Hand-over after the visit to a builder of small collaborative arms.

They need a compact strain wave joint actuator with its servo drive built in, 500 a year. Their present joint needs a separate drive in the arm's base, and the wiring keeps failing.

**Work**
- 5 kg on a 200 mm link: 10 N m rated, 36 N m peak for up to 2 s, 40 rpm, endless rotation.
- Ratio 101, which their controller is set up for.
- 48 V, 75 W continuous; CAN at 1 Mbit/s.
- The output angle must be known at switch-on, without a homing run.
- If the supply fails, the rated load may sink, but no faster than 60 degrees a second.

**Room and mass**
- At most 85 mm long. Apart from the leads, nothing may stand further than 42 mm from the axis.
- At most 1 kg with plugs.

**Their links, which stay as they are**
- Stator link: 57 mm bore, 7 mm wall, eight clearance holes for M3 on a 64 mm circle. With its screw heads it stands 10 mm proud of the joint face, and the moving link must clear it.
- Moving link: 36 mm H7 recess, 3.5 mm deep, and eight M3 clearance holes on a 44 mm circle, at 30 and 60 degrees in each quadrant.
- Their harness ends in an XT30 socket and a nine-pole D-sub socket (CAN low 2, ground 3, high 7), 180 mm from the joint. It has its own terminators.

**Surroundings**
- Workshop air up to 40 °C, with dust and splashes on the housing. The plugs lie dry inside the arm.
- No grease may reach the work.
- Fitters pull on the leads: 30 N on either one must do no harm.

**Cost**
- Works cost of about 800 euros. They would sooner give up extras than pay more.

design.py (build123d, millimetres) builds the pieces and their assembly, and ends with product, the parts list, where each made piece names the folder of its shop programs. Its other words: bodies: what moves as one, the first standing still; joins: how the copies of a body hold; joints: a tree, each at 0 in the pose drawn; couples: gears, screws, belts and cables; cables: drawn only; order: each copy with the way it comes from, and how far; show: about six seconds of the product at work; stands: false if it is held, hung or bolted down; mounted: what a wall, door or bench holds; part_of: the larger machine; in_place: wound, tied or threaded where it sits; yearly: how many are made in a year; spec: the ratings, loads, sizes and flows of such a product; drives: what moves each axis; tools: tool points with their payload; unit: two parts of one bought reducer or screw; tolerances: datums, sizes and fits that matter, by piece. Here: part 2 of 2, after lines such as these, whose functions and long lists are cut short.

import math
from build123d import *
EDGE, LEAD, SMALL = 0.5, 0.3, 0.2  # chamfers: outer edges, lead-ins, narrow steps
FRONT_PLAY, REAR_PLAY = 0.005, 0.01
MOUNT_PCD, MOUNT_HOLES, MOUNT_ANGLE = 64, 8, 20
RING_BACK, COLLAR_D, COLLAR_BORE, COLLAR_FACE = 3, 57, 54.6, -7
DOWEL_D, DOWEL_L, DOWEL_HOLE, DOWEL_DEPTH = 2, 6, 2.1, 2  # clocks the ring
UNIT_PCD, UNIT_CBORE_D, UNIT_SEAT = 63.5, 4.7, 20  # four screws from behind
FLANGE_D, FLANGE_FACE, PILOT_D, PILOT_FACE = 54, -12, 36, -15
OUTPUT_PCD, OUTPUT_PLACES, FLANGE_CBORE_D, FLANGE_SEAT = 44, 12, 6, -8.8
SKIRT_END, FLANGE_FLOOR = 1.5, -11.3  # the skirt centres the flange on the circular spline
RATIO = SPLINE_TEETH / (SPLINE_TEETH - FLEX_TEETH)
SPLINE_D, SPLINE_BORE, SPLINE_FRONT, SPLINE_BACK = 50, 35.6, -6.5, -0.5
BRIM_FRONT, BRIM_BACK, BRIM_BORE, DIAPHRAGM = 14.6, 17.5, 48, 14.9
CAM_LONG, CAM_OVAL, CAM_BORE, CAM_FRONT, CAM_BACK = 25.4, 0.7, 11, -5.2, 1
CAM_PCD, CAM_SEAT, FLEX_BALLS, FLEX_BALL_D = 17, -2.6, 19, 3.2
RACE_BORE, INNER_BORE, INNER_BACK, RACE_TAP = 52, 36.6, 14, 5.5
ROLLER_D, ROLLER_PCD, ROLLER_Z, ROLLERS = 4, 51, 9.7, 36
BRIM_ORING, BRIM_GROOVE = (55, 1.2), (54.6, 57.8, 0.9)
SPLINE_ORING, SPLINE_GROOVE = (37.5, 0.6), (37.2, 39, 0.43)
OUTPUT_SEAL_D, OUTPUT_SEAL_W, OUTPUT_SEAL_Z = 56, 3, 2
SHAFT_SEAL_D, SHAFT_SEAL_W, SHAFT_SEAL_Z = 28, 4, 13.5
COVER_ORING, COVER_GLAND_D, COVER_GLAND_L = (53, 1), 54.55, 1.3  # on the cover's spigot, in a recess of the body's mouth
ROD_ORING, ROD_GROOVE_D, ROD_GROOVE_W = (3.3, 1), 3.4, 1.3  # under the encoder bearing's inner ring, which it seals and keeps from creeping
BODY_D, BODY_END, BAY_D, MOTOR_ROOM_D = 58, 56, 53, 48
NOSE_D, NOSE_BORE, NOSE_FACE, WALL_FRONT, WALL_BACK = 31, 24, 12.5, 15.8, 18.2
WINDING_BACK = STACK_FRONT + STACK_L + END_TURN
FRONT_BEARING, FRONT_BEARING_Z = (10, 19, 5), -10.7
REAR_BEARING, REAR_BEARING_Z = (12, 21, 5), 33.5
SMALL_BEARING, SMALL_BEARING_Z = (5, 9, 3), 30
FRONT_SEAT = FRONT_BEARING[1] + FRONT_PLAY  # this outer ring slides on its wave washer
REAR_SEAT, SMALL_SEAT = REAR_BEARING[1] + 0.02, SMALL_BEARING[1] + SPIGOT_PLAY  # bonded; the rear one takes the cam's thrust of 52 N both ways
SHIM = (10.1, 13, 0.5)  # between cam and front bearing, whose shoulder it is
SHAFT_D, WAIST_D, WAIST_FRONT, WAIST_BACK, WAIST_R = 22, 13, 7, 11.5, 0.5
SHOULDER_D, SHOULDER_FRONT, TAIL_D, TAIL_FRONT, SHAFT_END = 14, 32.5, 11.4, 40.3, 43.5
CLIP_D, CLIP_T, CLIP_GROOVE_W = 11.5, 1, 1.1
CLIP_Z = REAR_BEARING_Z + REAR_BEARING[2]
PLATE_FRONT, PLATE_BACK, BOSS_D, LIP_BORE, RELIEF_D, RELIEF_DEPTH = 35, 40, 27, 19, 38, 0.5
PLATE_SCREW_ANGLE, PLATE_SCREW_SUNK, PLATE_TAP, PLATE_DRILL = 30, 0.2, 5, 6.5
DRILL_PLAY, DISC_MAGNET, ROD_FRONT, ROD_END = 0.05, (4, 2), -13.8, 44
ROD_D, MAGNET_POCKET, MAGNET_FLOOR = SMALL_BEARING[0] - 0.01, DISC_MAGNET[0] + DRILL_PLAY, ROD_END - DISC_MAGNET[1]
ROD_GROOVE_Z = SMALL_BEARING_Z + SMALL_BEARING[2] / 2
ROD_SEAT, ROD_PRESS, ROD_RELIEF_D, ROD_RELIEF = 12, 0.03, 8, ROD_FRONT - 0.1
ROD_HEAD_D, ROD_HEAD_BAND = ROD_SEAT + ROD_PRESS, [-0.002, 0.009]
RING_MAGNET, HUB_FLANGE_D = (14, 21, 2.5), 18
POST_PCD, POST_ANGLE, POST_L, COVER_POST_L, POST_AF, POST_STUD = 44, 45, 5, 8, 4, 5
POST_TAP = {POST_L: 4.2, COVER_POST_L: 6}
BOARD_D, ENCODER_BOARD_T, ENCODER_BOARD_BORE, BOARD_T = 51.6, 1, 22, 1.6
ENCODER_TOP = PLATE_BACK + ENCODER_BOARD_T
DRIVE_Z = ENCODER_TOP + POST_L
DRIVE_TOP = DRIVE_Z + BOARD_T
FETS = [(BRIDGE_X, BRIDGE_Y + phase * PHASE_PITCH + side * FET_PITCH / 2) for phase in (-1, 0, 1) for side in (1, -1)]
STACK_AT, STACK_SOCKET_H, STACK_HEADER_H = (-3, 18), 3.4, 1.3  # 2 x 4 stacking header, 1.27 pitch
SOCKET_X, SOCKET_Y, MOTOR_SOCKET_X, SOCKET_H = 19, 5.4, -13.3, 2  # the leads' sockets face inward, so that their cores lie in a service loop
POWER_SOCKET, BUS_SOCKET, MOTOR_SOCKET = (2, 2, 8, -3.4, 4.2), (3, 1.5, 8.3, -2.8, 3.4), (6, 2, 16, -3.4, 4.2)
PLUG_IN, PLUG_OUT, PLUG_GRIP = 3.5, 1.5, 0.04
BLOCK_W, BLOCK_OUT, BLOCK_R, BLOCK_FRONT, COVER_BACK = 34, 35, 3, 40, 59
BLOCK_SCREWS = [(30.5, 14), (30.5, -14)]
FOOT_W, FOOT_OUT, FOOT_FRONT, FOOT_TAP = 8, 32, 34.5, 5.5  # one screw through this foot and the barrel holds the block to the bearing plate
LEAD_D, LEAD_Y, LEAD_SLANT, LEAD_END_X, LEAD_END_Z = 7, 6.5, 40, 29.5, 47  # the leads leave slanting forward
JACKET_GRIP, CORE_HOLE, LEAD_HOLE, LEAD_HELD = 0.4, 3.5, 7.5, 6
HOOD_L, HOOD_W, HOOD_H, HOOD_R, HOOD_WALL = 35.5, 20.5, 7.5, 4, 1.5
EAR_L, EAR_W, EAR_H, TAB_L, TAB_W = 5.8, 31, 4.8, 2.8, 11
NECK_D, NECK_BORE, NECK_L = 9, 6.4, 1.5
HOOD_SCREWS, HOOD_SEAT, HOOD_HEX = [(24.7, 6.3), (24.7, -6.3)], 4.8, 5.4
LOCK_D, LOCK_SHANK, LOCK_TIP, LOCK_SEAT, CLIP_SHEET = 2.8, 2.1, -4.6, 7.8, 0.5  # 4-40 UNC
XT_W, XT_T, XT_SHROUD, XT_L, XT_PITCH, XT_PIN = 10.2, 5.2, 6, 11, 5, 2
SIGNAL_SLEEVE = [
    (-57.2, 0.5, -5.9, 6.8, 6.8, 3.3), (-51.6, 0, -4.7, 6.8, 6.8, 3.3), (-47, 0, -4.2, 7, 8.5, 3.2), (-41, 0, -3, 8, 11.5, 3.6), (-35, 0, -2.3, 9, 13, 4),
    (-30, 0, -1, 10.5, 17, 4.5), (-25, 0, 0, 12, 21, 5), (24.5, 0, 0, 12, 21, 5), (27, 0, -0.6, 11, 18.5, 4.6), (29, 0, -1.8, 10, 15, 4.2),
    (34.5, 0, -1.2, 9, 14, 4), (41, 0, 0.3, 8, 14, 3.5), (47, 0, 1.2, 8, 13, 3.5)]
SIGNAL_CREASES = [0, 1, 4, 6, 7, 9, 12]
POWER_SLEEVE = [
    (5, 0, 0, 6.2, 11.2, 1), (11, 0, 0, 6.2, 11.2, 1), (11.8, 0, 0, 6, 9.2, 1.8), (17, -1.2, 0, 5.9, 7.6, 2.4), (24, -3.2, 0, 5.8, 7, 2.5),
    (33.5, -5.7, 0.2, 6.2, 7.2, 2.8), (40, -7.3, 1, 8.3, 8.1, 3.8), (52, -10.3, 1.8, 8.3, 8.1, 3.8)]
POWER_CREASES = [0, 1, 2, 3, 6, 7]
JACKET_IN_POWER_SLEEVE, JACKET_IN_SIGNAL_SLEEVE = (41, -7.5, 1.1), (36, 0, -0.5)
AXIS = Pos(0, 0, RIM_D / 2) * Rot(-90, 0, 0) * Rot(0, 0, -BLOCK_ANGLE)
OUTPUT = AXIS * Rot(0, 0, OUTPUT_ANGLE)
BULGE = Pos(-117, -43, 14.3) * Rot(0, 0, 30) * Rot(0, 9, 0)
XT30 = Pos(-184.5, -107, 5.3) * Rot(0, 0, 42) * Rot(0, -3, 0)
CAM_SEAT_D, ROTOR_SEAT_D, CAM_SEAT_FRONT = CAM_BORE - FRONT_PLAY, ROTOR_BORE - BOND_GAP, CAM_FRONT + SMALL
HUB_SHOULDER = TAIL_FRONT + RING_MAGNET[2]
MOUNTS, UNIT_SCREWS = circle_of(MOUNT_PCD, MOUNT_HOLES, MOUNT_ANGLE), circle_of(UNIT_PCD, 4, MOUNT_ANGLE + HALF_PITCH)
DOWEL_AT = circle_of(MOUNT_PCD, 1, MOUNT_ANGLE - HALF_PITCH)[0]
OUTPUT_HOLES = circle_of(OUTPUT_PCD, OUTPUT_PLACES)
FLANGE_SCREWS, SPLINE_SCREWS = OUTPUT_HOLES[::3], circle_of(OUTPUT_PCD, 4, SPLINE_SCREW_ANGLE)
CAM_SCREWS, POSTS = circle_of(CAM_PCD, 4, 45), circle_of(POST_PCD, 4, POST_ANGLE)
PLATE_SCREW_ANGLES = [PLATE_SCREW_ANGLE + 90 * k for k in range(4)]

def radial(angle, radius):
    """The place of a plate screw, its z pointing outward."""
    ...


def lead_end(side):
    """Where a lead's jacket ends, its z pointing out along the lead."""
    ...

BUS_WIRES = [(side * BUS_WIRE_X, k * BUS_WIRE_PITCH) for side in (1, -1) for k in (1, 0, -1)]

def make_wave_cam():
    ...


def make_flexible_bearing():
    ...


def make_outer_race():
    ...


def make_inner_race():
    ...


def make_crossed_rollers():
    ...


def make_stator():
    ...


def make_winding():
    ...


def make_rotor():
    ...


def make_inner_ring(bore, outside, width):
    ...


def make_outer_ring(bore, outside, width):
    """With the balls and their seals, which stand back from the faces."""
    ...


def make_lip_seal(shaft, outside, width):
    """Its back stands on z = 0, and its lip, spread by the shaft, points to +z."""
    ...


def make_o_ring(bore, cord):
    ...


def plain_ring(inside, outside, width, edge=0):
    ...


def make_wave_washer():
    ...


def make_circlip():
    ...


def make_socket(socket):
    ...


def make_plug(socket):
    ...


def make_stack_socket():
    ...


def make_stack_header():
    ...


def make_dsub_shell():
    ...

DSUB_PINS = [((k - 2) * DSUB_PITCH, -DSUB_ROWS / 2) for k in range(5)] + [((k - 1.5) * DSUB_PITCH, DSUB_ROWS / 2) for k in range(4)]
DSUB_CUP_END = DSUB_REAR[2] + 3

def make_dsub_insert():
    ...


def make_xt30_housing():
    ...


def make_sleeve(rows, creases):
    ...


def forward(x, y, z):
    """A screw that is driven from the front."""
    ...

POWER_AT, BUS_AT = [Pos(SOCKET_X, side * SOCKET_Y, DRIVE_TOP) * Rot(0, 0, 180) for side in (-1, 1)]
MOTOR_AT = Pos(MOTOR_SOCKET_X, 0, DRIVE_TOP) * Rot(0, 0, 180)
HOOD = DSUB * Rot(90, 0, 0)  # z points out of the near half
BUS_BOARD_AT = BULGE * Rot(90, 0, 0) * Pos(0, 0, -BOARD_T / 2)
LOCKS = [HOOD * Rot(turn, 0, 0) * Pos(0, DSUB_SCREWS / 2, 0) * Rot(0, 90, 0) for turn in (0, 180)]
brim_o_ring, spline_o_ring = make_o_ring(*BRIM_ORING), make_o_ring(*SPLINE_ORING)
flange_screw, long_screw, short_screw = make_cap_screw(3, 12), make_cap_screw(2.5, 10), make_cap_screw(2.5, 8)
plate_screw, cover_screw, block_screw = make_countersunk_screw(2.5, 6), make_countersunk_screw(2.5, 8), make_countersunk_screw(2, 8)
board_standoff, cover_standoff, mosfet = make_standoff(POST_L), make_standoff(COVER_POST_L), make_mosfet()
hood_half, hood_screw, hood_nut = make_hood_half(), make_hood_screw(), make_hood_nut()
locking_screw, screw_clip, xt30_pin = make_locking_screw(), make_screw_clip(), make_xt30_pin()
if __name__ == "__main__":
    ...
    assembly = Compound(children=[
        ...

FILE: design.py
        AXIS * make_wave_cam(),  # Wave cam-1
        AXIS * make_flexible_bearing(),  # Flexible bearing-1
        AXIS * make_outer_race(),  # Outer race-1
        OUTPUT * make_inner_race(),  # Inner race-1
        OUTPUT * make_crossed_rollers(),  # Crossed rollers-1
        AXIS * make_stator(),  # Stator-1
        AXIS * make_winding(),  # Winding-1
        AXIS * make_rotor(),  # Rotor-1
        AXIS * Pos(0, 0, FRONT_BEARING_Z) * make_inner_ring(*FRONT_BEARING),  # Front bearing inner-1
        AXIS * Pos(0, 0, FRONT_BEARING_Z) * make_outer_ring(*FRONT_BEARING),  # Front bearing outer-1
        AXIS * Pos(0, 0, REAR_BEARING_Z) * make_inner_ring(*REAR_BEARING),  # Rear bearing inner-1
        AXIS * Pos(0, 0, REAR_BEARING_Z) * make_outer_ring(*REAR_BEARING),  # Rear bearing outer-1
        AXIS * Pos(0, 0, SMALL_BEARING_Z) * make_inner_ring(*SMALL_BEARING),  # Encoder bearing inner-1
        AXIS * Pos(0, 0, SMALL_BEARING_Z) * make_outer_ring(*SMALL_BEARING),  # Encoder bearing outer-1
        AXIS * Pos(0, 0, FLANGE_FLOOR) * make_wave_washer(),  # Wave washer-1
        AXIS * Pos(0, 0, CAM_FRONT - SHIM[2]) * plain_ring(*SHIM),  # Shim-1
        AXIS * Pos(0, 0, CLIP_Z) * make_circlip(),  # Circlip-1
        AXIS * Pos(0, 0, OUTPUT_SEAL_Z) * make_lip_seal(SPLINE_D, OUTPUT_SEAL_D, OUTPUT_SEAL_W),  # Output seal-1
        AXIS * forward(0, 0, SHAFT_SEAL_Z + SHAFT_SEAL_W) * make_lip_seal(SHAFT_D, SHAFT_SEAL_D, SHAFT_SEAL_W),  # Shaft seal-1
        *[AXIS * Pos(0, 0, z) * brim_o_ring for z in (BRIM_BACK + BRIM_GROOVE[2] / 2, BRIM_FRONT - BRIM_GROOVE[2] / 2)],  # Brim O-ring
        *[AXIS * Pos(0, 0, z) * spline_o_ring for z in (SPLINE_BACK - SPLINE_GROOVE[2] / 2, SPLINE_FRONT + SPLINE_GROOVE[2] / 2)],  # Spline O-ring
        AXIS * Pos(0, 0, BODY_END - COVER_GLAND_L / 2) * make_o_ring(*COVER_ORING),  # Cover O-ring-1
        AXIS * Pos(0, 0, ROD_GROOVE_Z) * make_o_ring(*ROD_ORING),  # Encoder O-ring-1
        AXIS * Pos(0, 0, TAIL_FRONT) * plain_ring(*RING_MAGNET, LEAD),  # Ring magnet-1
        AXIS * Pos(0, 0, MAGNET_FLOOR) * plain_ring(0, *DISC_MAGNET, SMALL),  # Disc magnet-1
        AXIS * Pos(*DOWEL_AT, RING_BACK - DOWEL_DEPTH + EDGE) * plain_ring(0, DOWEL_D, DOWEL_L, SMALL),  # Dowel-1
        *[OUTPUT * forward(x, y, FLANGE_SEAT) * flange_screw for x, y in FLANGE_SCREWS],  # Flange screw
        *[OUTPUT * forward(x, y, SPLINE_FRONT) * long_screw for x, y in SPLINE_SCREWS],  # Spline screw
        *[AXIS * Pos(x, y, UNIT_SEAT) * long_screw for x, y in UNIT_SCREWS],  # Gear screw
        *[AXIS * forward(x, y, CAM_SEAT) * short_screw for x, y in CAM_SCREWS],  # Cam screw
        *[AXIS * radial(angle, BODY_D / 2 - PLATE_SCREW_SUNK) * plate_screw for angle in PLATE_SCREW_ANGLES],  # Plate screw
        *[AXIS * Pos(x, y, COVER_BACK) * cover_screw for x, y in POSTS],  # Cover screw
        *[AXIS * Pos(x, y, COVER_BACK) * block_screw for x, y in BLOCK_SCREWS],  # Block screw
        AXIS * radial(0, FOOT_OUT) * long_screw,  # Foot screw-1
        *[AXIS * Pos(x, y, ENCODER_TOP) * board_standoff for x, y in POSTS],  # Board standoff
        *[AXIS * Pos(x, y, DRIVE_TOP) * cover_standoff for x, y in POSTS],  # Cover standoff
        *[AXIS * Pos(x, y, DRIVE_TOP) * mosfet for x, y in FETS],  # MOSFET
        AXIS * Pos(*STACK_AT, ENCODER_TOP) * make_stack_socket(),  # Stack socket-1
        AXIS * forward(*STACK_AT, DRIVE_Z) * make_stack_header(),  # Stack header-1
        AXIS * POWER_AT * make_socket(POWER_SOCKET),  # Power socket-1
        AXIS * POWER_AT * make_plug(POWER_SOCKET),  # Power plug-1
        AXIS * BUS_AT * make_socket(BUS_SOCKET),  # Bus socket-1
        AXIS * BUS_AT * make_plug(BUS_SOCKET),  # Bus plug-1
        AXIS * MOTOR_AT * make_socket(MOTOR_SOCKET),  # Motor socket-1
        AXIS * MOTOR_AT * make_plug(MOTOR_SOCKET),  # Motor plug-1
        HOOD * make_dsub_shell(),  # D-sub shell-1
        HOOD * make_dsub_insert(),  # D-sub insert-1
        *[HOOD * Rot(turn, 0, 0) * hood_half for turn in (0, 180)],  # Hood half
        *[HOOD * Pos(x, y, HOOD_SEAT) * hood_screw for x, y in HOOD_SCREWS],  # Hood screw
        *[HOOD * forward(x, y, -HOOD_SEAT) * Rot(0, 0, 30) * hood_nut for x, y in HOOD_SCREWS],  # Hood nut
        *[place * Pos(0, 0, LOCK_SEAT) * locking_screw for place in LOCKS],  # Locking screw
        *[place * Pos(0, 0, EAR_L) * screw_clip for place in LOCKS],  # Screw clip
        BULGE * make_sleeve(SIGNAL_SLEEVE, SIGNAL_CREASES),  # Signal sleeve-1
        XT30 * make_xt30_housing(),  # XT30 housing-1
        *[XT30 * Pos(0, 0, side * XT_PITCH / 2) * Rot(0, 90, 0) * xt30_pin for side in (1, -1)],  # XT30 pin
        XT30 * make_sleeve(POWER_SLEEVE, POWER_CREASES),  # Power sleeve-1
    ])


def point(place, *at):
    return [round(v, 2) for v in (place * Pos(*at)).position]


def way(place, *along):
    return [round(v, 4) for v in ((place * Pos(*along)).position - place.position).normalized()]


def stop(place, at, along):
    """A point of a cable and its direction there."""
    return ["stator side", point(place, *at), way(place, *along)]


def wire(d, colour, *stops):
    return {"d": d, "finish": f"{colour} rubber", "through": list(stops)}


def plug_ways(socket):
    """The backs of a plug's contacts."""
    ways, pitch, _, _, mouth = socket
    return [(mouth + PLUG_OUT, (k - (ways - 1) / 2) * pitch, SOCKET_H / 2) for k in range(ways)]


def service_loop(side, socket_at, way_at, spread, aside):
    """A core from its jacket through the bush, inward over its socket, and back round into its plug; aside: how far the loop leans toward the middle."""
    plug = (socket_at * Pos(*way_at)).position
    top = plug + Vector(0, -side * aside, LOOP_RISE)
    apex = (plug + top) / 2 - Vector((top - plug).length / 2, 0, 0)
    bore = AXIS * lead_end(side) * Pos(0, -spread * way_at[1], 0)
    return [stop(bore, (0, 0, 0), (0, 0, -1)), stop(bore, (0, 0, -LEAD_HELD), (0, 0, -1)),
            stop(AXIS, tuple(top), (-1, 0, 0)), stop(AXIS, tuple(apex), tuple(plug - top)), stop(AXIS, tuple(plug), (1, 0, 0))]


def copies(name, count):
    return [f"{name}-{k + 1}" for k in range(count)]


def tapped(d, places, start, end):
    return [{"male": False, "d": d, "pitch": {2.5: 0.45, 3: 0.5}[d], "from": [x, y, start], "to": [x, y, end]} for x, y in places]


def made(folder, material, finish, **more):
    return {"folder": folder, "material": material, "finish": finish, **more}


def bought(name, material, finish, grams, **more):
    return {"bought": name, "material": material, "finish": finish, "grams": grams, **more}


def fit(d, z, size):
    """The band of a round face."""
    return {"at": [d / 2, 0, z], "size": size}


def pillar(length, grams):
    stud = {"male": True, "d": 2.5, "pitch": 0.45, "from": [0, 0, 0], "to": [0, 0, -POST_STUD]}
    return bought(f"hexagon pillar M2.5 x {length} + {POST_STUD}, male and female", "brass", "brass", grams, threads=[*tapped(2.5, [(0, 0)], length, length - POST_TAP[length]), stud])


ALLOY, WORLD = "aluminium 6061-T6", Location()
GEAR = "strain wave reducer, size 14 hat type, 200 and 202 teeth, greased"
OUTPUT_BEARING = "crossed roller bearing 36.6 x 70 x 15, matched to the size 14 hat gear"
MOTOR = "frameless brushless motor 50 x 10, 48 V, 0.08 N m/A, 0.2 N m rated, 0.6 N m peak, with thermistor"
MR95 = "ball bearing MR95-2RS, 5 x 9 x 3"
DE9, HOOD_KIT, XT30_PLUG = "D-sub DE-9 plug, solder cups", "D-sub hood DE-9 with locking screws", "XT30U-M plug, 15 A"
FRONT, REAR, OUTWARD = way(AXIS, 0, 0, -1), way(AXIS, 0, 0, 1), way(AXIS, 1, 0, 0)
UNPLUG = [[-(PLUG_IN + SMALL) * v for v in OUTWARD], [12 * v for v in REAR]]
NEAR, FAR = way(HOOD, 0, 0, 1), way(HOOD, 0, 0, -1)
TORQUE_RATED, TORQUE_PEAK, RPM, PAYLOAD = 10, 36, 40, 5
POWER_CORE, SIGNAL_CORE, PHASE_WIRE, SENSE_WIRE, WIRE_BEND = 1.4, 1.1, 1.3, 0.8, 4.2
LOOP_RISE = 6.2
INTO_SLEEVE = (-1, 0.25, -0.06)

product = {
    "name": "Strain wave joint actuator, size 14",
    "yearly": 500,
    "pieces": {
        "Body": made("body", ALLOY, "aluminium"),
        "Mounting ring": made("mounting_ring", ALLOY, "black anodised"),
        "Bearing plate": made("bearing_plate", ALLOY, "aluminium"),
        "Rear cover": made("rear_cover", ALLOY, "black anodised"),
        "Cable block": made("cable_block", ALLOY, "black anodised"),
        "Lead bush": made("lead_bush", "rubber CR", "black rubber"),
        "Output flange": made("output_flange", ALLOY, "aluminium"),
        "Motor shaft": made("motor_shaft", "alloy steel 42CrMo4", "steel"),
        "Encoder shaft": made("encoder_shaft", "stainless steel 303", "stainless steel"),
        "Magnet hub": made("magnet_hub", ALLOY, "aluminium"),
        "Encoder board": made("encoder_board", "FR4", "green plastic"),
        "Drive board": made("drive_board", "FR4", "green plastic"),
        "Bus board": made("bus_board", "FR4", "green plastic"),
        "Thermal pad": made("thermal_pad", "silicone", "#7fa8d0 rubber"),
        "Flexspline": bought(GEAR, "steel", "steel", 51),
        "Circular spline": bought(GEAR, "steel", "steel", 39),
        "Wave cam": bought(GEAR, "steel", "steel", 16),
        "Flexible bearing": bought(GEAR, "steel", "chrome", 10),
        "Outer race": bought(OUTPUT_BEARING, "steel", "steel", 128, threads=tapped(2.5, UNIT_SCREWS, BRIM_FRONT, BRIM_FRONT - RACE_TAP - 1.5)),
        "Inner race": bought(OUTPUT_BEARING, "steel", "steel", 90, threads=tapped(3, OUTPUT_HOLES, SPLINE_BACK, SPLINE_BACK + RACE_TAP) + tapped(2.5, SPLINE_SCREWS, SPLINE_BACK, SPLINE_BACK + RACE_TAP)),
        "Crossed rollers": bought(OUTPUT_BEARING, "steel", "chrome", 14),
        "Stator": bought(MOTOR, "steel", "dark grey paint", 55),
        "Winding": bought(MOTOR, "copper", "copper", 38),
        "Rotor": bought(MOTOR, "steel", "nickel", 32),
        "Front bearing inner": {"bought": "BEARING 6800"},
        "Front bearing outer": {"bought": "BEARING 6800"},
        "Rear bearing inner": {"bought": "BEARING 6801"},
        "Rear bearing outer": {"bought": "BEARING 6801"},
        "Encoder bearing inner": bought(MR95, "steel", "steel", 0.2),
        "Encoder bearing outer": bought(MR95, "steel", "steel", 0.4),
        "Shim": bought("shim ring 10 x 13 x 0.5", "steel", "steel", 0.2),
        "Wave washer": bought("wave washer 15.5 x 18.6, free height 1.5, 20 N at 0.6", "spring steel", "blackened steel", 0.2, flexible=True),
        "Circlip": bought("circlip DIN 471 12 x 1", "spring steel", "blackened steel", 0.5, flexible=True),
        "Output seal": bought("lip seal 50 x 56 x 3 FKM", "rubber FKM", "#3a2a24 rubber", 2),
        "Shaft seal": bought("lip seal 22 x 28 x 4 FKM", "rubber FKM", "#3a2a24 rubber", 1.5),  # its lip runs at 4.7 m/s beside the winding
        "Brim O-ring": {"bought": "ORING 55x1.2", "material": "rubber NBR"},
        "Spline O-ring": {"bought": "ORING 37.5x0.6", "material": "rubber NBR"},
        "Cover O-ring": {"bought": "ORING 53x1", "material": "rubber NBR"},
        "Encoder O-ring": {"bought": "ORING 3.3x1", "material": "rubber NBR"},
        "Ring magnet": bought("ring magnet 14 x 21 x 2.5, ten poles round its rim", "neodymium", "nickel", 3.6),
        "Disc magnet": bought("disc magnet 4 x 2, magnetised across", "neodymium", "nickel", 0.2),
        "Dowel": {"bought": "ISO2338 2x6"},
        "Flange screw": {"bought": "ISO4762 M3x12", "finish": "blackened steel"},
        "Spline screw": {"bought": "ISO4762 M2.5x10", "finish": "blackened steel"},
        "Gear screw": {"bought": "ISO4762 M2.5x10", "finish": "blackened steel"},
        "Cam screw": {"bought": "ISO4762 M2.5x8", "finish": "blackened steel"},
        "Plate screw": {"bought": "ISO10642 M2.5x6", "finish": "blackened steel"},
        "Cover screw": {"bought": "ISO10642 M2.5x8", "finish": "blackened steel"},
        "Block screw": {"bought": "ISO10642 M2x8", "finish": "blackened steel"},
        "Foot screw": {"bought": "ISO4762 M2.5x10", "finish": "blackened steel"},
        "Board standoff": pillar(POST_L, 0.6),
        "Cover standoff": pillar(COVER_POST_L, 0.9),
        "MOSFET": bought("MOSFET CSD19537Q3, 100 V, 12 mOhm", "epoxy", "black plastic", 0.03),
        "Stack socket": bought("socket 2 x 4, 1.27 pitch", "PA6", "black plastic", 0.1),
        "Stack header": bought("pin header 2 x 4, 1.27 pitch", "PA6", "black plastic", 0.1),
        "Power socket": bought("Pico-Lock 2.0 header, 2 ways, 6.5 A", "PA6", "black plastic", 0.2),
        "Power plug": bought("Pico-Lock 2.0 plug, 2 ways, 6.5 A", "PA6", "white plastic", 0.1),
        "Bus socket": bought("Pico-Lock 1.5 header, 3 ways", "PA6", "black plastic", 0.2),
        "Bus plug": bought("Pico-Lock 1.5 plug, 3 ways", "PA6", "white plastic", 0.1),
        "Motor socket": bought("Pico-Lock 2.0 header, 6 ways, 6.5 A", "PA6", "black plastic", 0.4),
        "Motor plug": bought("Pico-Lock 2.0 plug, 6 ways, 6.5 A", "PA6", "white plastic", 0.2),
        "D-sub shell": bought(DE9, "steel", "nickel", 3.5),
        "D-sub insert": bought(DE9, "PBT-GF30", "#4a3022 plastic", 2),
        "Hood half": bought(HOOD_KIT, "ABS", "#8792ab plastic", 3),
        "Hood screw": {"bought": "ISO7045 M2.5x12", "finish": "nickel"},
        "Hood nut": {"bought": "ISO4032 M2.5", "finish": "nickel"},
        "Locking screw": bought(HOOD_KIT, "steel", "nickel", 0.6),
        "Screw clip": bought(HOOD_KIT, "steel", "nickel", 0.3),
        "Signal sleeve": bought("heat-shrink sleeve 24, 4:1, lined with glue", "TPE", "#26282a rubber", 4),
        "XT30 housing": bought(XT30_PLUG, "PA6", "#f0b030 plastic", 0.4),
        "XT30 pin": bought(XT30_PLUG, "brass", "gold", 0.3),
        "Power sleeve": bought("heat-shrink sleeve 12, 3:1, lined with glue", "TPE", "#26282a rubber", 1),
    },
    "bodies": {
        "stator side": ["Body-1"],
        "output": ["Output flange-1", "Circular spline-1", "Inner race-1", "Crossed rollers-1", "Front bearing outer-1", "Wave washer-1", "Encoder shaft-1",
                   "Encoder bearing inner-1", "Encoder O-ring-1", "Disc magnet-1", *copies("Spline O-ring", 2), *copies("Flange screw", 4), *copies("Spline screw", 4)],
        "rotor": ["Motor shaft-1", "Rotor-1", "Wave cam-1", "Flexible bearing-1", "Front bearing inner-1", "Rear bearing inner-1", "Encoder bearing outer-1",
                  "Shim-1", "Circlip-1", "Magnet hub-1", "Ring magnet-1", *copies("Cam screw", 4)],
    },
    # All screws and pillars of the actuator go in with threadlocker, which also seals the through screws; the cap screws are of grade 12.9
    # Tightening: plate screws 0.55 N m, foot screw 0.8, pillars 0.25; the cover screws, which pull on the pillars and the bearing plate, 0.15 N m only
    "joins": [
        ["Stator-1", "Body-1", "glue"], ["Rotor-1", "Motor shaft-1", "glue"], ["Shaft seal-1", "Body-1", "press"], ["Output seal-1", "Mounting ring-1", "press"],
        # The ring goes in with retaining compound, which seals its spigot; the dowel, drawn size on size, is m6 in H7
        ["Mounting ring-1", "Outer race-1", "press"], ["Dowel-1", "Outer race-1", "press"],
        ["Rear bearing outer-1", "Bearing plate-1", "glue"], ["Rear bearing inner-1", "Motor shaft-1", "press"], ["Circlip-1", "Motor shaft-1", "snap"],
        ["Front bearing inner-1", "Motor shaft-1", "press"], ["Encoder bearing outer-1", "Motor shaft-1", "glue"],
        ["Encoder shaft-1", "Output flange-1", "press"], ["Encoder O-ring-1", "Encoder bearing inner-1", "press"], ["Disc magnet-1", "Encoder shaft-1", "glue"],
        ["Magnet hub-1", "Motor shaft-1", "glue"], ["Ring magnet-1", "Magnet hub-1", "glue"],
        ["Thermal pad-1", "Rear cover-1", "glue"],  # self-adhesive on one side
        ["Stack socket-1", "Encoder board-1", "solder"],
        *[[part, "Drive board-1", "solder"] for part in ("Stack header-1", "Power socket-1", "Bus socket-1", "Motor socket-1", *copies("MOSFET", 6))],
        *[[f"{name} plug-1", f"{name} socket-1", "press"] for name in ("Power", "Bus", "Motor")],  # their contacts grip, and a latch that is not drawn locks them
        ["Signal sleeve-1", "Bus board-1", "glue"], ["Signal sleeve-1", "Hood half-1", "clamp"], ["Power sleeve-1", "XT30 housing-1", "glue"],
    ],
    "joints": [
        {"name": "output", "type": "hinge", "on": "stator side", "moves": "output", "at": point(AXIS, 0, 0, ROLLER_Z), "axis": FRONT},
        {"name": "rotor", "type": "hinge", "on": "stator side", "moves": "rotor", "at": point(AXIS, 0, 0, REAR_BEARING_Z + REAR_BEARING[2] / 2), "axis": FRONT},
    ],
    "couples": [{"follows": "rotor", "drive": "output", "ratio": RATIO, "between": ["Flexible bearing-1", "Circular spline-1"], "unit": True}],
    "drives": [{"joint": "output", "by": ["Stator-1", "Rotor-1"], "rated": TORQUE_RATED, "peak": TORQUE_PEAK, "speed": 6 * RPM, "brake": False}],
    # The payload is rated on a link of 200 mm, 9.8 N m; the link is no part of the product, so the load stands on the flange
    "tools": [{"on": "Output flange-1", "at": point(AXIS, 0, 0, FLANGE_FACE), "payload_kg": PAYLOAD}],
    # Rails: 48 V from the machine's supply through its 5 A slow fuse and stop contactor, 1.6 A rated and 5.6 A peak, by the XT30 and the power lead (2 x 0.5 mm2) to J1,
    #   where a surge diode holds that current at 69 V, under the 80 V of capacitor and gate driver;
    #   5 V, 0.2 A, from the step-down converter, for the CAN transceiver; 3.3 V, 0.1 A, from its regulator, for the controller and both encoders.
    # Motor: 1 ohm between two phases; 2.1 A rated and, for 2 s, 6.7 A, at 70% gear efficiency and 0.025 N m of seal drag, from the six MOSFETs by J3 and
    #   three phase wires (0.5 mm2); its thermistor by two wires to J3 and an analogue input.
    # Motor encoder: on the encoder board, by the stacking header to SPI. Output encoder: under the drive board, on SPI.
    # CAN: D-sub pins 7, 2 and 3, by the bus board and the signal lead to J2, with a surge diode at each end of the lead.
    #   The joint has no terminator: the arm's harness has one at each end of the bus.
    # No fan; the heat goes into the link through the rim.
    # Stop: when the bus falls silent, the controller slows down within its current limit and holds the joint. The machine's stop button opens the contactor in the 48 V.
    #   Under 36 V, over 55 V, or with the controller dead, the bridge is off and the drive board's dynamic brake, which needs no supply, lays 5 ohms across the motor:
    #   5.5 A and 28 N m in the gear from full speed. There is no holding brake: without power the rated load sinks at about 30 degrees a second.
    "cables": [
        wire(LEAD_D, "#26282a", stop(AXIS * lead_end(-1), (0, 0, 0), (0, 0, 1)), stop(AXIS * lead_end(-1), (0, 0, LEAD_HELD), (0, 0, 1)),
             stop(WORLD, (-29.5, 30, 3.9), (-0.6, -0.8, -0.03)), stop(WORLD, (-59, -11, 4.4), (-0.63, -0.77, 0.06)), stop(WORLD, (-104, -54, 10.2), (-0.78, -0.62, 0.04)),
             stop(XT30, POWER_SLEEVE[-1][:3], INTO_SLEEVE), stop(XT30, JACKET_IN_POWER_SLEEVE, INTO_SLEEVE)),
        wire(LEAD_D, "#26282a", stop(AXIS * lead_end(1), (0, 0, 0), (0, 0, 1)), stop(AXIS * lead_end(1), (0, 0, LEAD_HELD), (0, 0, 1)),
             stop(WORLD, (-42.5, 27, 11.7), (-0.58, -0.8, -0.14)), stop(WORLD, (-57, 2, 9.4), (-0.48, -0.87, -0.1)),
             stop(BULGE, (SIGNAL_SLEEVE[-1][0], 0, JACKET_IN_SIGNAL_SLEEVE[2]), (-1, 0, 0)), stop(BULGE, JACKET_IN_SIGNAL_SLEEVE, (-1, 0, 0))),
        *[wire(d, colour, *service_loop(side, place, at, d / socket[1], aside))
          for side, place, socket, d, aside, colours in ((-1, POWER_AT, POWER_SOCKET, POWER_CORE, 5.8, ("black", "red")), (1, BUS_AT, BUS_SOCKET, SIGNAL_CORE, -2.4, ("green", "black", "yellow")))
          for at, colour in zip(plug_ways(socket), colours)],
        *[wire(d, colour, stop(AXIS * MOTOR_AT, (at[0] + WIRE_BEND, at[1], WINDING_BACK - SMALL - DRIVE_TOP), (0, 0, 1)),
               *[stop(AXIS * MOTOR_AT * Pos(*at) * Pos(0, 0, -WIRE_BEND) * Rot(0, turn, 0), (0, 0, WIRE_BEND), (-1, 0, 0)) for turn in (90, 45, 0)])
          for at, (d, colour) in zip(plug_ways(MOTOR_SOCKET), ((SENSE_WIRE, "white"), (SENSE_WIRE, "white"), (PHASE_WIRE, "blue"), (0, ""), (PHASE_WIRE, "yellow"), (PHASE_WIRE, "red"))) if d],
        *[wire(POWER_CORE, colour, stop(XT30 * Pos(0, 0, side), JACKET_IN_POWER_SLEEVE, INTO_SLEEVE), stop(XT30 * Pos(0, 0, 1.5 * side), POWER_SLEEVE[4][:3], INTO_SLEEVE),
               stop(XT30, (XT_L + 2, 0, side * XT_PITCH / 2), (-1, 0, 0.1 * side))) for side, colour in ((1, "red"), (-1, "black"))],
        *[wire(SIGNAL_CORE, colour, stop(BULGE, (JACKET_IN_SIGNAL_SLEEVE[0], 0, JACKET_IN_SIGNAL_SLEEVE[2] + y / 2), (-1, 0, 0)),
               stop(BUS_BOARD_AT, (x + 5, y, BOARD_T + 3), (-1, 0, 0)), stop(BUS_BOARD_AT, (x, y, BOARD_T), (-0.4, 0, -1)))
          for (x, y), colour in zip(BUS_WIRES[:3], ("yellow", "black", "green"))],
        *[wire(SIGNAL_CORE, colour, stop(BUS_BOARD_AT, (x, y, BOARD_T), (-0.4, 0, 1)), stop(BUS_BOARD_AT, (x - 5, y, BOARD_T + 3), (-1, 0, 0)),
               stop(BULGE, (-38, 0, y / 2 - 2.6), (-1, 0, -0.15)), stop(HOOD, (HOOD_L + NECK_L, y / 2.4, 0), (-1, 0, 0)), stop(HOOD, (20, y / 2.4, 0), (-1, 0, 0)),
               stop(HOOD, (DSUB_CUP_END, *DSUB_PINS[pin - 1]), (-1, 0, 0)))
          for (x, y), colour, pin in zip(BUS_WIRES[3:], ("yellow", "black", "green"), (7, 3, 2))],
    ],
    "order": [
        {"put": ["Body-1"]},
        {"put": ["Shaft seal-1"], "from": REAR, "travel": 46},

        {"put": ["Stator-1", "Winding-1"], "from": REAR, "travel": 41},
        {"group": "spindle", "steps": [
            {"put": ["Bearing plate-1"]},
            {"put": ["Rear bearing inner-1", "Rear bearing outer-1"], "from": FRONT, "travel": 10},
            {"group": "shaft", "steps": [
                {"put": ["Motor shaft-1"]}, {"put": ["Encoder bearing inner-1", "Encoder bearing outer-1"], "from": REAR, "travel": 18}, {"put": ["Rotor-1"], "from": REAR, "travel": 25}]},
            {"put": ["@shaft"], "from": FRONT, "travel": 15},
            {"put": ["Circlip-1"], "from": REAR, "travel": 10},
            {"group": "motor magnet", "steps": [{"put": ["Magnet hub-1"]}, {"put": ["Ring magnet-1"], "from": FRONT, "travel": 5}]},
            {"put": ["@motor magnet"], "from": REAR, "travel": 8}]},
        {"put": ["@spindle"], "from": REAR, "travel": 71},
        *[{"put": [name], "from": way(AXIS * radial(angle, 0), 0, 0, 1), "travel": 10} for name, angle in zip(copies("Plate screw", 4), PLATE_SCREW_ANGLES)],
        {"put": ["Brim O-ring-1"], "from": FRONT, "travel": 30},
        {"put": ["Flexspline-1"], "from": FRONT, "travel": 30},
        {"group": "output bearing", "steps": [
            {"put": ["Outer race-1", "Inner race-1", "Crossed rollers-1"]},
            {"put": ["Brim O-ring-2"], "from": REAR, "travel": 5},
            {"put": ["Dowel-1"], "from": FRONT, "travel": 10},
            {"group": "ring", "steps": [{"put": ["Mounting ring-1"]}, {"put": ["Output seal-1"], "from": REAR, "travel": 6}]},
            {"put": ["@ring"], "from": FRONT, "travel": 10}]},
        {"put": ["@output bearing"], "from": FRONT, "travel": 30},
        {"put": copies("Gear screw", 4), "from": REAR, "travel": 48},
        {"group": "spline", "steps": [
            {"put": ["Circular spline-1"]}, {"put": ["Spline O-ring-1"], "from": REAR, "travel": 3}, {"put": ["Spline O-ring-2"], "from": FRONT, "travel": 3}]},
        {"put": ["@spline"], "from": FRONT, "travel": 15},
        {"put": copies("Spline screw", 4), "from": FRONT, "travel": 16},
        {"put": ["Wave cam-1", "Flexible bearing-1"], "from": FRONT, "travel": 15},
        {"put": copies("Cam screw", 4), "from": FRONT, "travel": 18},
        {"put": ["Shim-1"], "from": FRONT, "travel": 10},
        {"put": ["Front bearing inner-1", "Front bearing outer-1"], "from": FRONT, "travel": 8},
        {"group": "flange", "steps": [
            {"put": ["Output flange-1"]}, {"put": ["Encoder shaft-1"], "from": REAR, "travel": 18}, {"put": ["Disc magnet-1"], "from": REAR, "travel": 5},
            {"put": ["Encoder O-ring-1"], "from": REAR, "travel": 15}, {"put": ["Wave washer-1"], "from": REAR, "travel": 58}]},
        {"put": ["@flange"], "from": FRONT, "travel": 58},
        {"put": copies("Flange screw", 4), "from": FRONT, "travel": 20},
        {"group": "encoder", "steps": [{"put": ["Encoder board-1"]}, {"put": ["Stack socket-1"], "from": REAR, "travel": 5}]},
        {"put": ["@encoder"], "from": REAR, "travel": 18},
        {"put": copies("Board standoff", 4), "from": REAR, "travel": 22},
        {"group": "drive", "steps": [
            {"put": ["Drive board-1"]},
            {"put": ["Stack header-1"], "from": FRONT, "travel": 5},
            {"put": ["Power socket-1", "Bus socket-1", "Motor socket-1", *copies("MOSFET", 6)], "from": REAR, "travel": 5}]},
        {"put": ["@drive"], "from": REAR, "travel": 16},
        {"put": copies("Cover standoff", 4), "from": REAR, "travel": 16},
        {"put": ["Motor plug-1"], "path": UNPLUG},
        # The leads are bonded in their bush on the bench, and their plugs go through the window ahead of the block
        {"group": "block", "steps": [{"put": ["Cable block-1"]}, {"put": ["Lead bush-1"], "from": REAR, "travel": 18}]},
        {"put": ["@block"], "from": OUTWARD, "travel": 15},
        {"put": ["Foot screw-1"], "from": OUTWARD, "travel": 15},
        {"put": ["Power plug-1", "Bus plug-1"], "path": UNPLUG},
        {"group": "cover", "steps": [
            {"put": ["Rear cover-1"]}, {"put": ["Thermal pad-1"], "from": FRONT, "travel": 6}, {"put": ["Cover O-ring-1"], "from": FRONT, "travel": 10}]},
        {"put": ["@cover"], "from": REAR, "travel": 12},
        {"put": copies("Cover screw", 4) + copies("Block screw", 2), "from": REAR, "travel": 15},
        # The leads come as a harness: the sleeves are slid on wide, the wires soldered and the sleeves shrunk
        {"group": "signal end", "steps": [
            {"put": ["Bus board-1"]},
            {"put": ["Signal sleeve-1"], "in_place": "threaded"},
            {"put": ["Hood half-2"], "from": FAR, "travel": 15},
            {"group": "insert", "steps": [
                {"put": ["D-sub shell-1", "D-sub insert-1"]},
                {"put": ["Locking screw-1", "Screw clip-1"], "from": way(HOOD, 1, 0, 0), "travel": 15},
                {"put": ["Locking screw-2", "Screw clip-2"], "from": way(HOOD, 1, 0, 0), "travel": 15}]},
            {"put": ["@insert"], "from": NEAR, "travel": 20},
            {"put": ["Hood half-1"], "from": NEAR, "travel": 15},
            {"put": copies("Hood nut", 2), "from": FAR, "travel": 6},
            {"put": copies("Hood screw", 2), "from": NEAR, "travel": 18}]},
        {"put": ["@signal end"], "from": [0, 0, 1], "travel": 40},
        {"group": "power end", "steps": [{"put": ["XT30 housing-1", *copies("XT30 pin", 2)]}, {"put": ["Power sleeve-1"], "in_place": "threaded"}]},
        {"put": ["@power end"], "from": [0, 0, 1], "travel": 40},
    ],
    "show": [{"move": {"output": 180}, "seconds": 1.5}, {"move": {"output": -90}, "seconds": 2}, {"move": {"output": 360}, "seconds": 3}],
    "stands": False,
    "mounted": ["Mounting ring-1", "Body-1"],
    "part_of": "robot arm",
    "tolerances": {
        "Mounting ring": {"features": [fit(COLLAR_D, COLLAR_FACE / 2, "h7")]},  # after anodising; it centres the stator link
        "Output flange": {"features": [
            fit(SPLINE_D + FRONT_PLAY, SPLINE_BACK, "H6"), fit(FRONT_SEAT, FLANGE_SEAT, "H6"),
            fit(ROD_SEAT, FLANGE_FACE, "H6"), fit(PILOT_D, ROD_FRONT, "h7")]},
        "Encoder shaft": {"features": [fit(ROD_HEAD_D, FLANGE_FACE, ROD_HEAD_BAND)]},
        "Motor shaft": {"features": [
            fit(CAM_SEAT_D, CAM_SEAT, "js5"), fit(SMALL_SEAT, ROD_GROOVE_Z, "H6"),
            fit(CLIP_D, CLIP_Z + CLIP_T / 2, "h10"), fit(TAIL_D, HUB_SHOULDER, "h10")]},
        "Body": {"features": [fit(BRIM_BORE - REAR_PLAY, (WALL_FRONT + BRIM_BACK) / 2, "js6")]},
        "Bearing plate": {"features": [fit(BAY_D - REAR_PLAY, PLATE_FRONT + 2 * LEAD, "h6"), fit(REAR_SEAT, PLATE_FRONT, "H6")]},
    },
    "spec": {
        "grams": 790,
        "volts": 48, "watts": 75,
        "loads": [{"joint": "output", "newton_metres": TORQUE_PEAK}, {"on": "Output flange-1", "newtons": 9.81 * PAYLOAD, "way": [0, 0, -1], "at": point(AXIS, 0, 0, PILOT_FACE)}],
        "mates": [["Mounting ring-1", f"PCD {MOUNT_PCD}"], ["Output flange-1", f"PCD {OUTPUT_PCD}"]],
    },
}
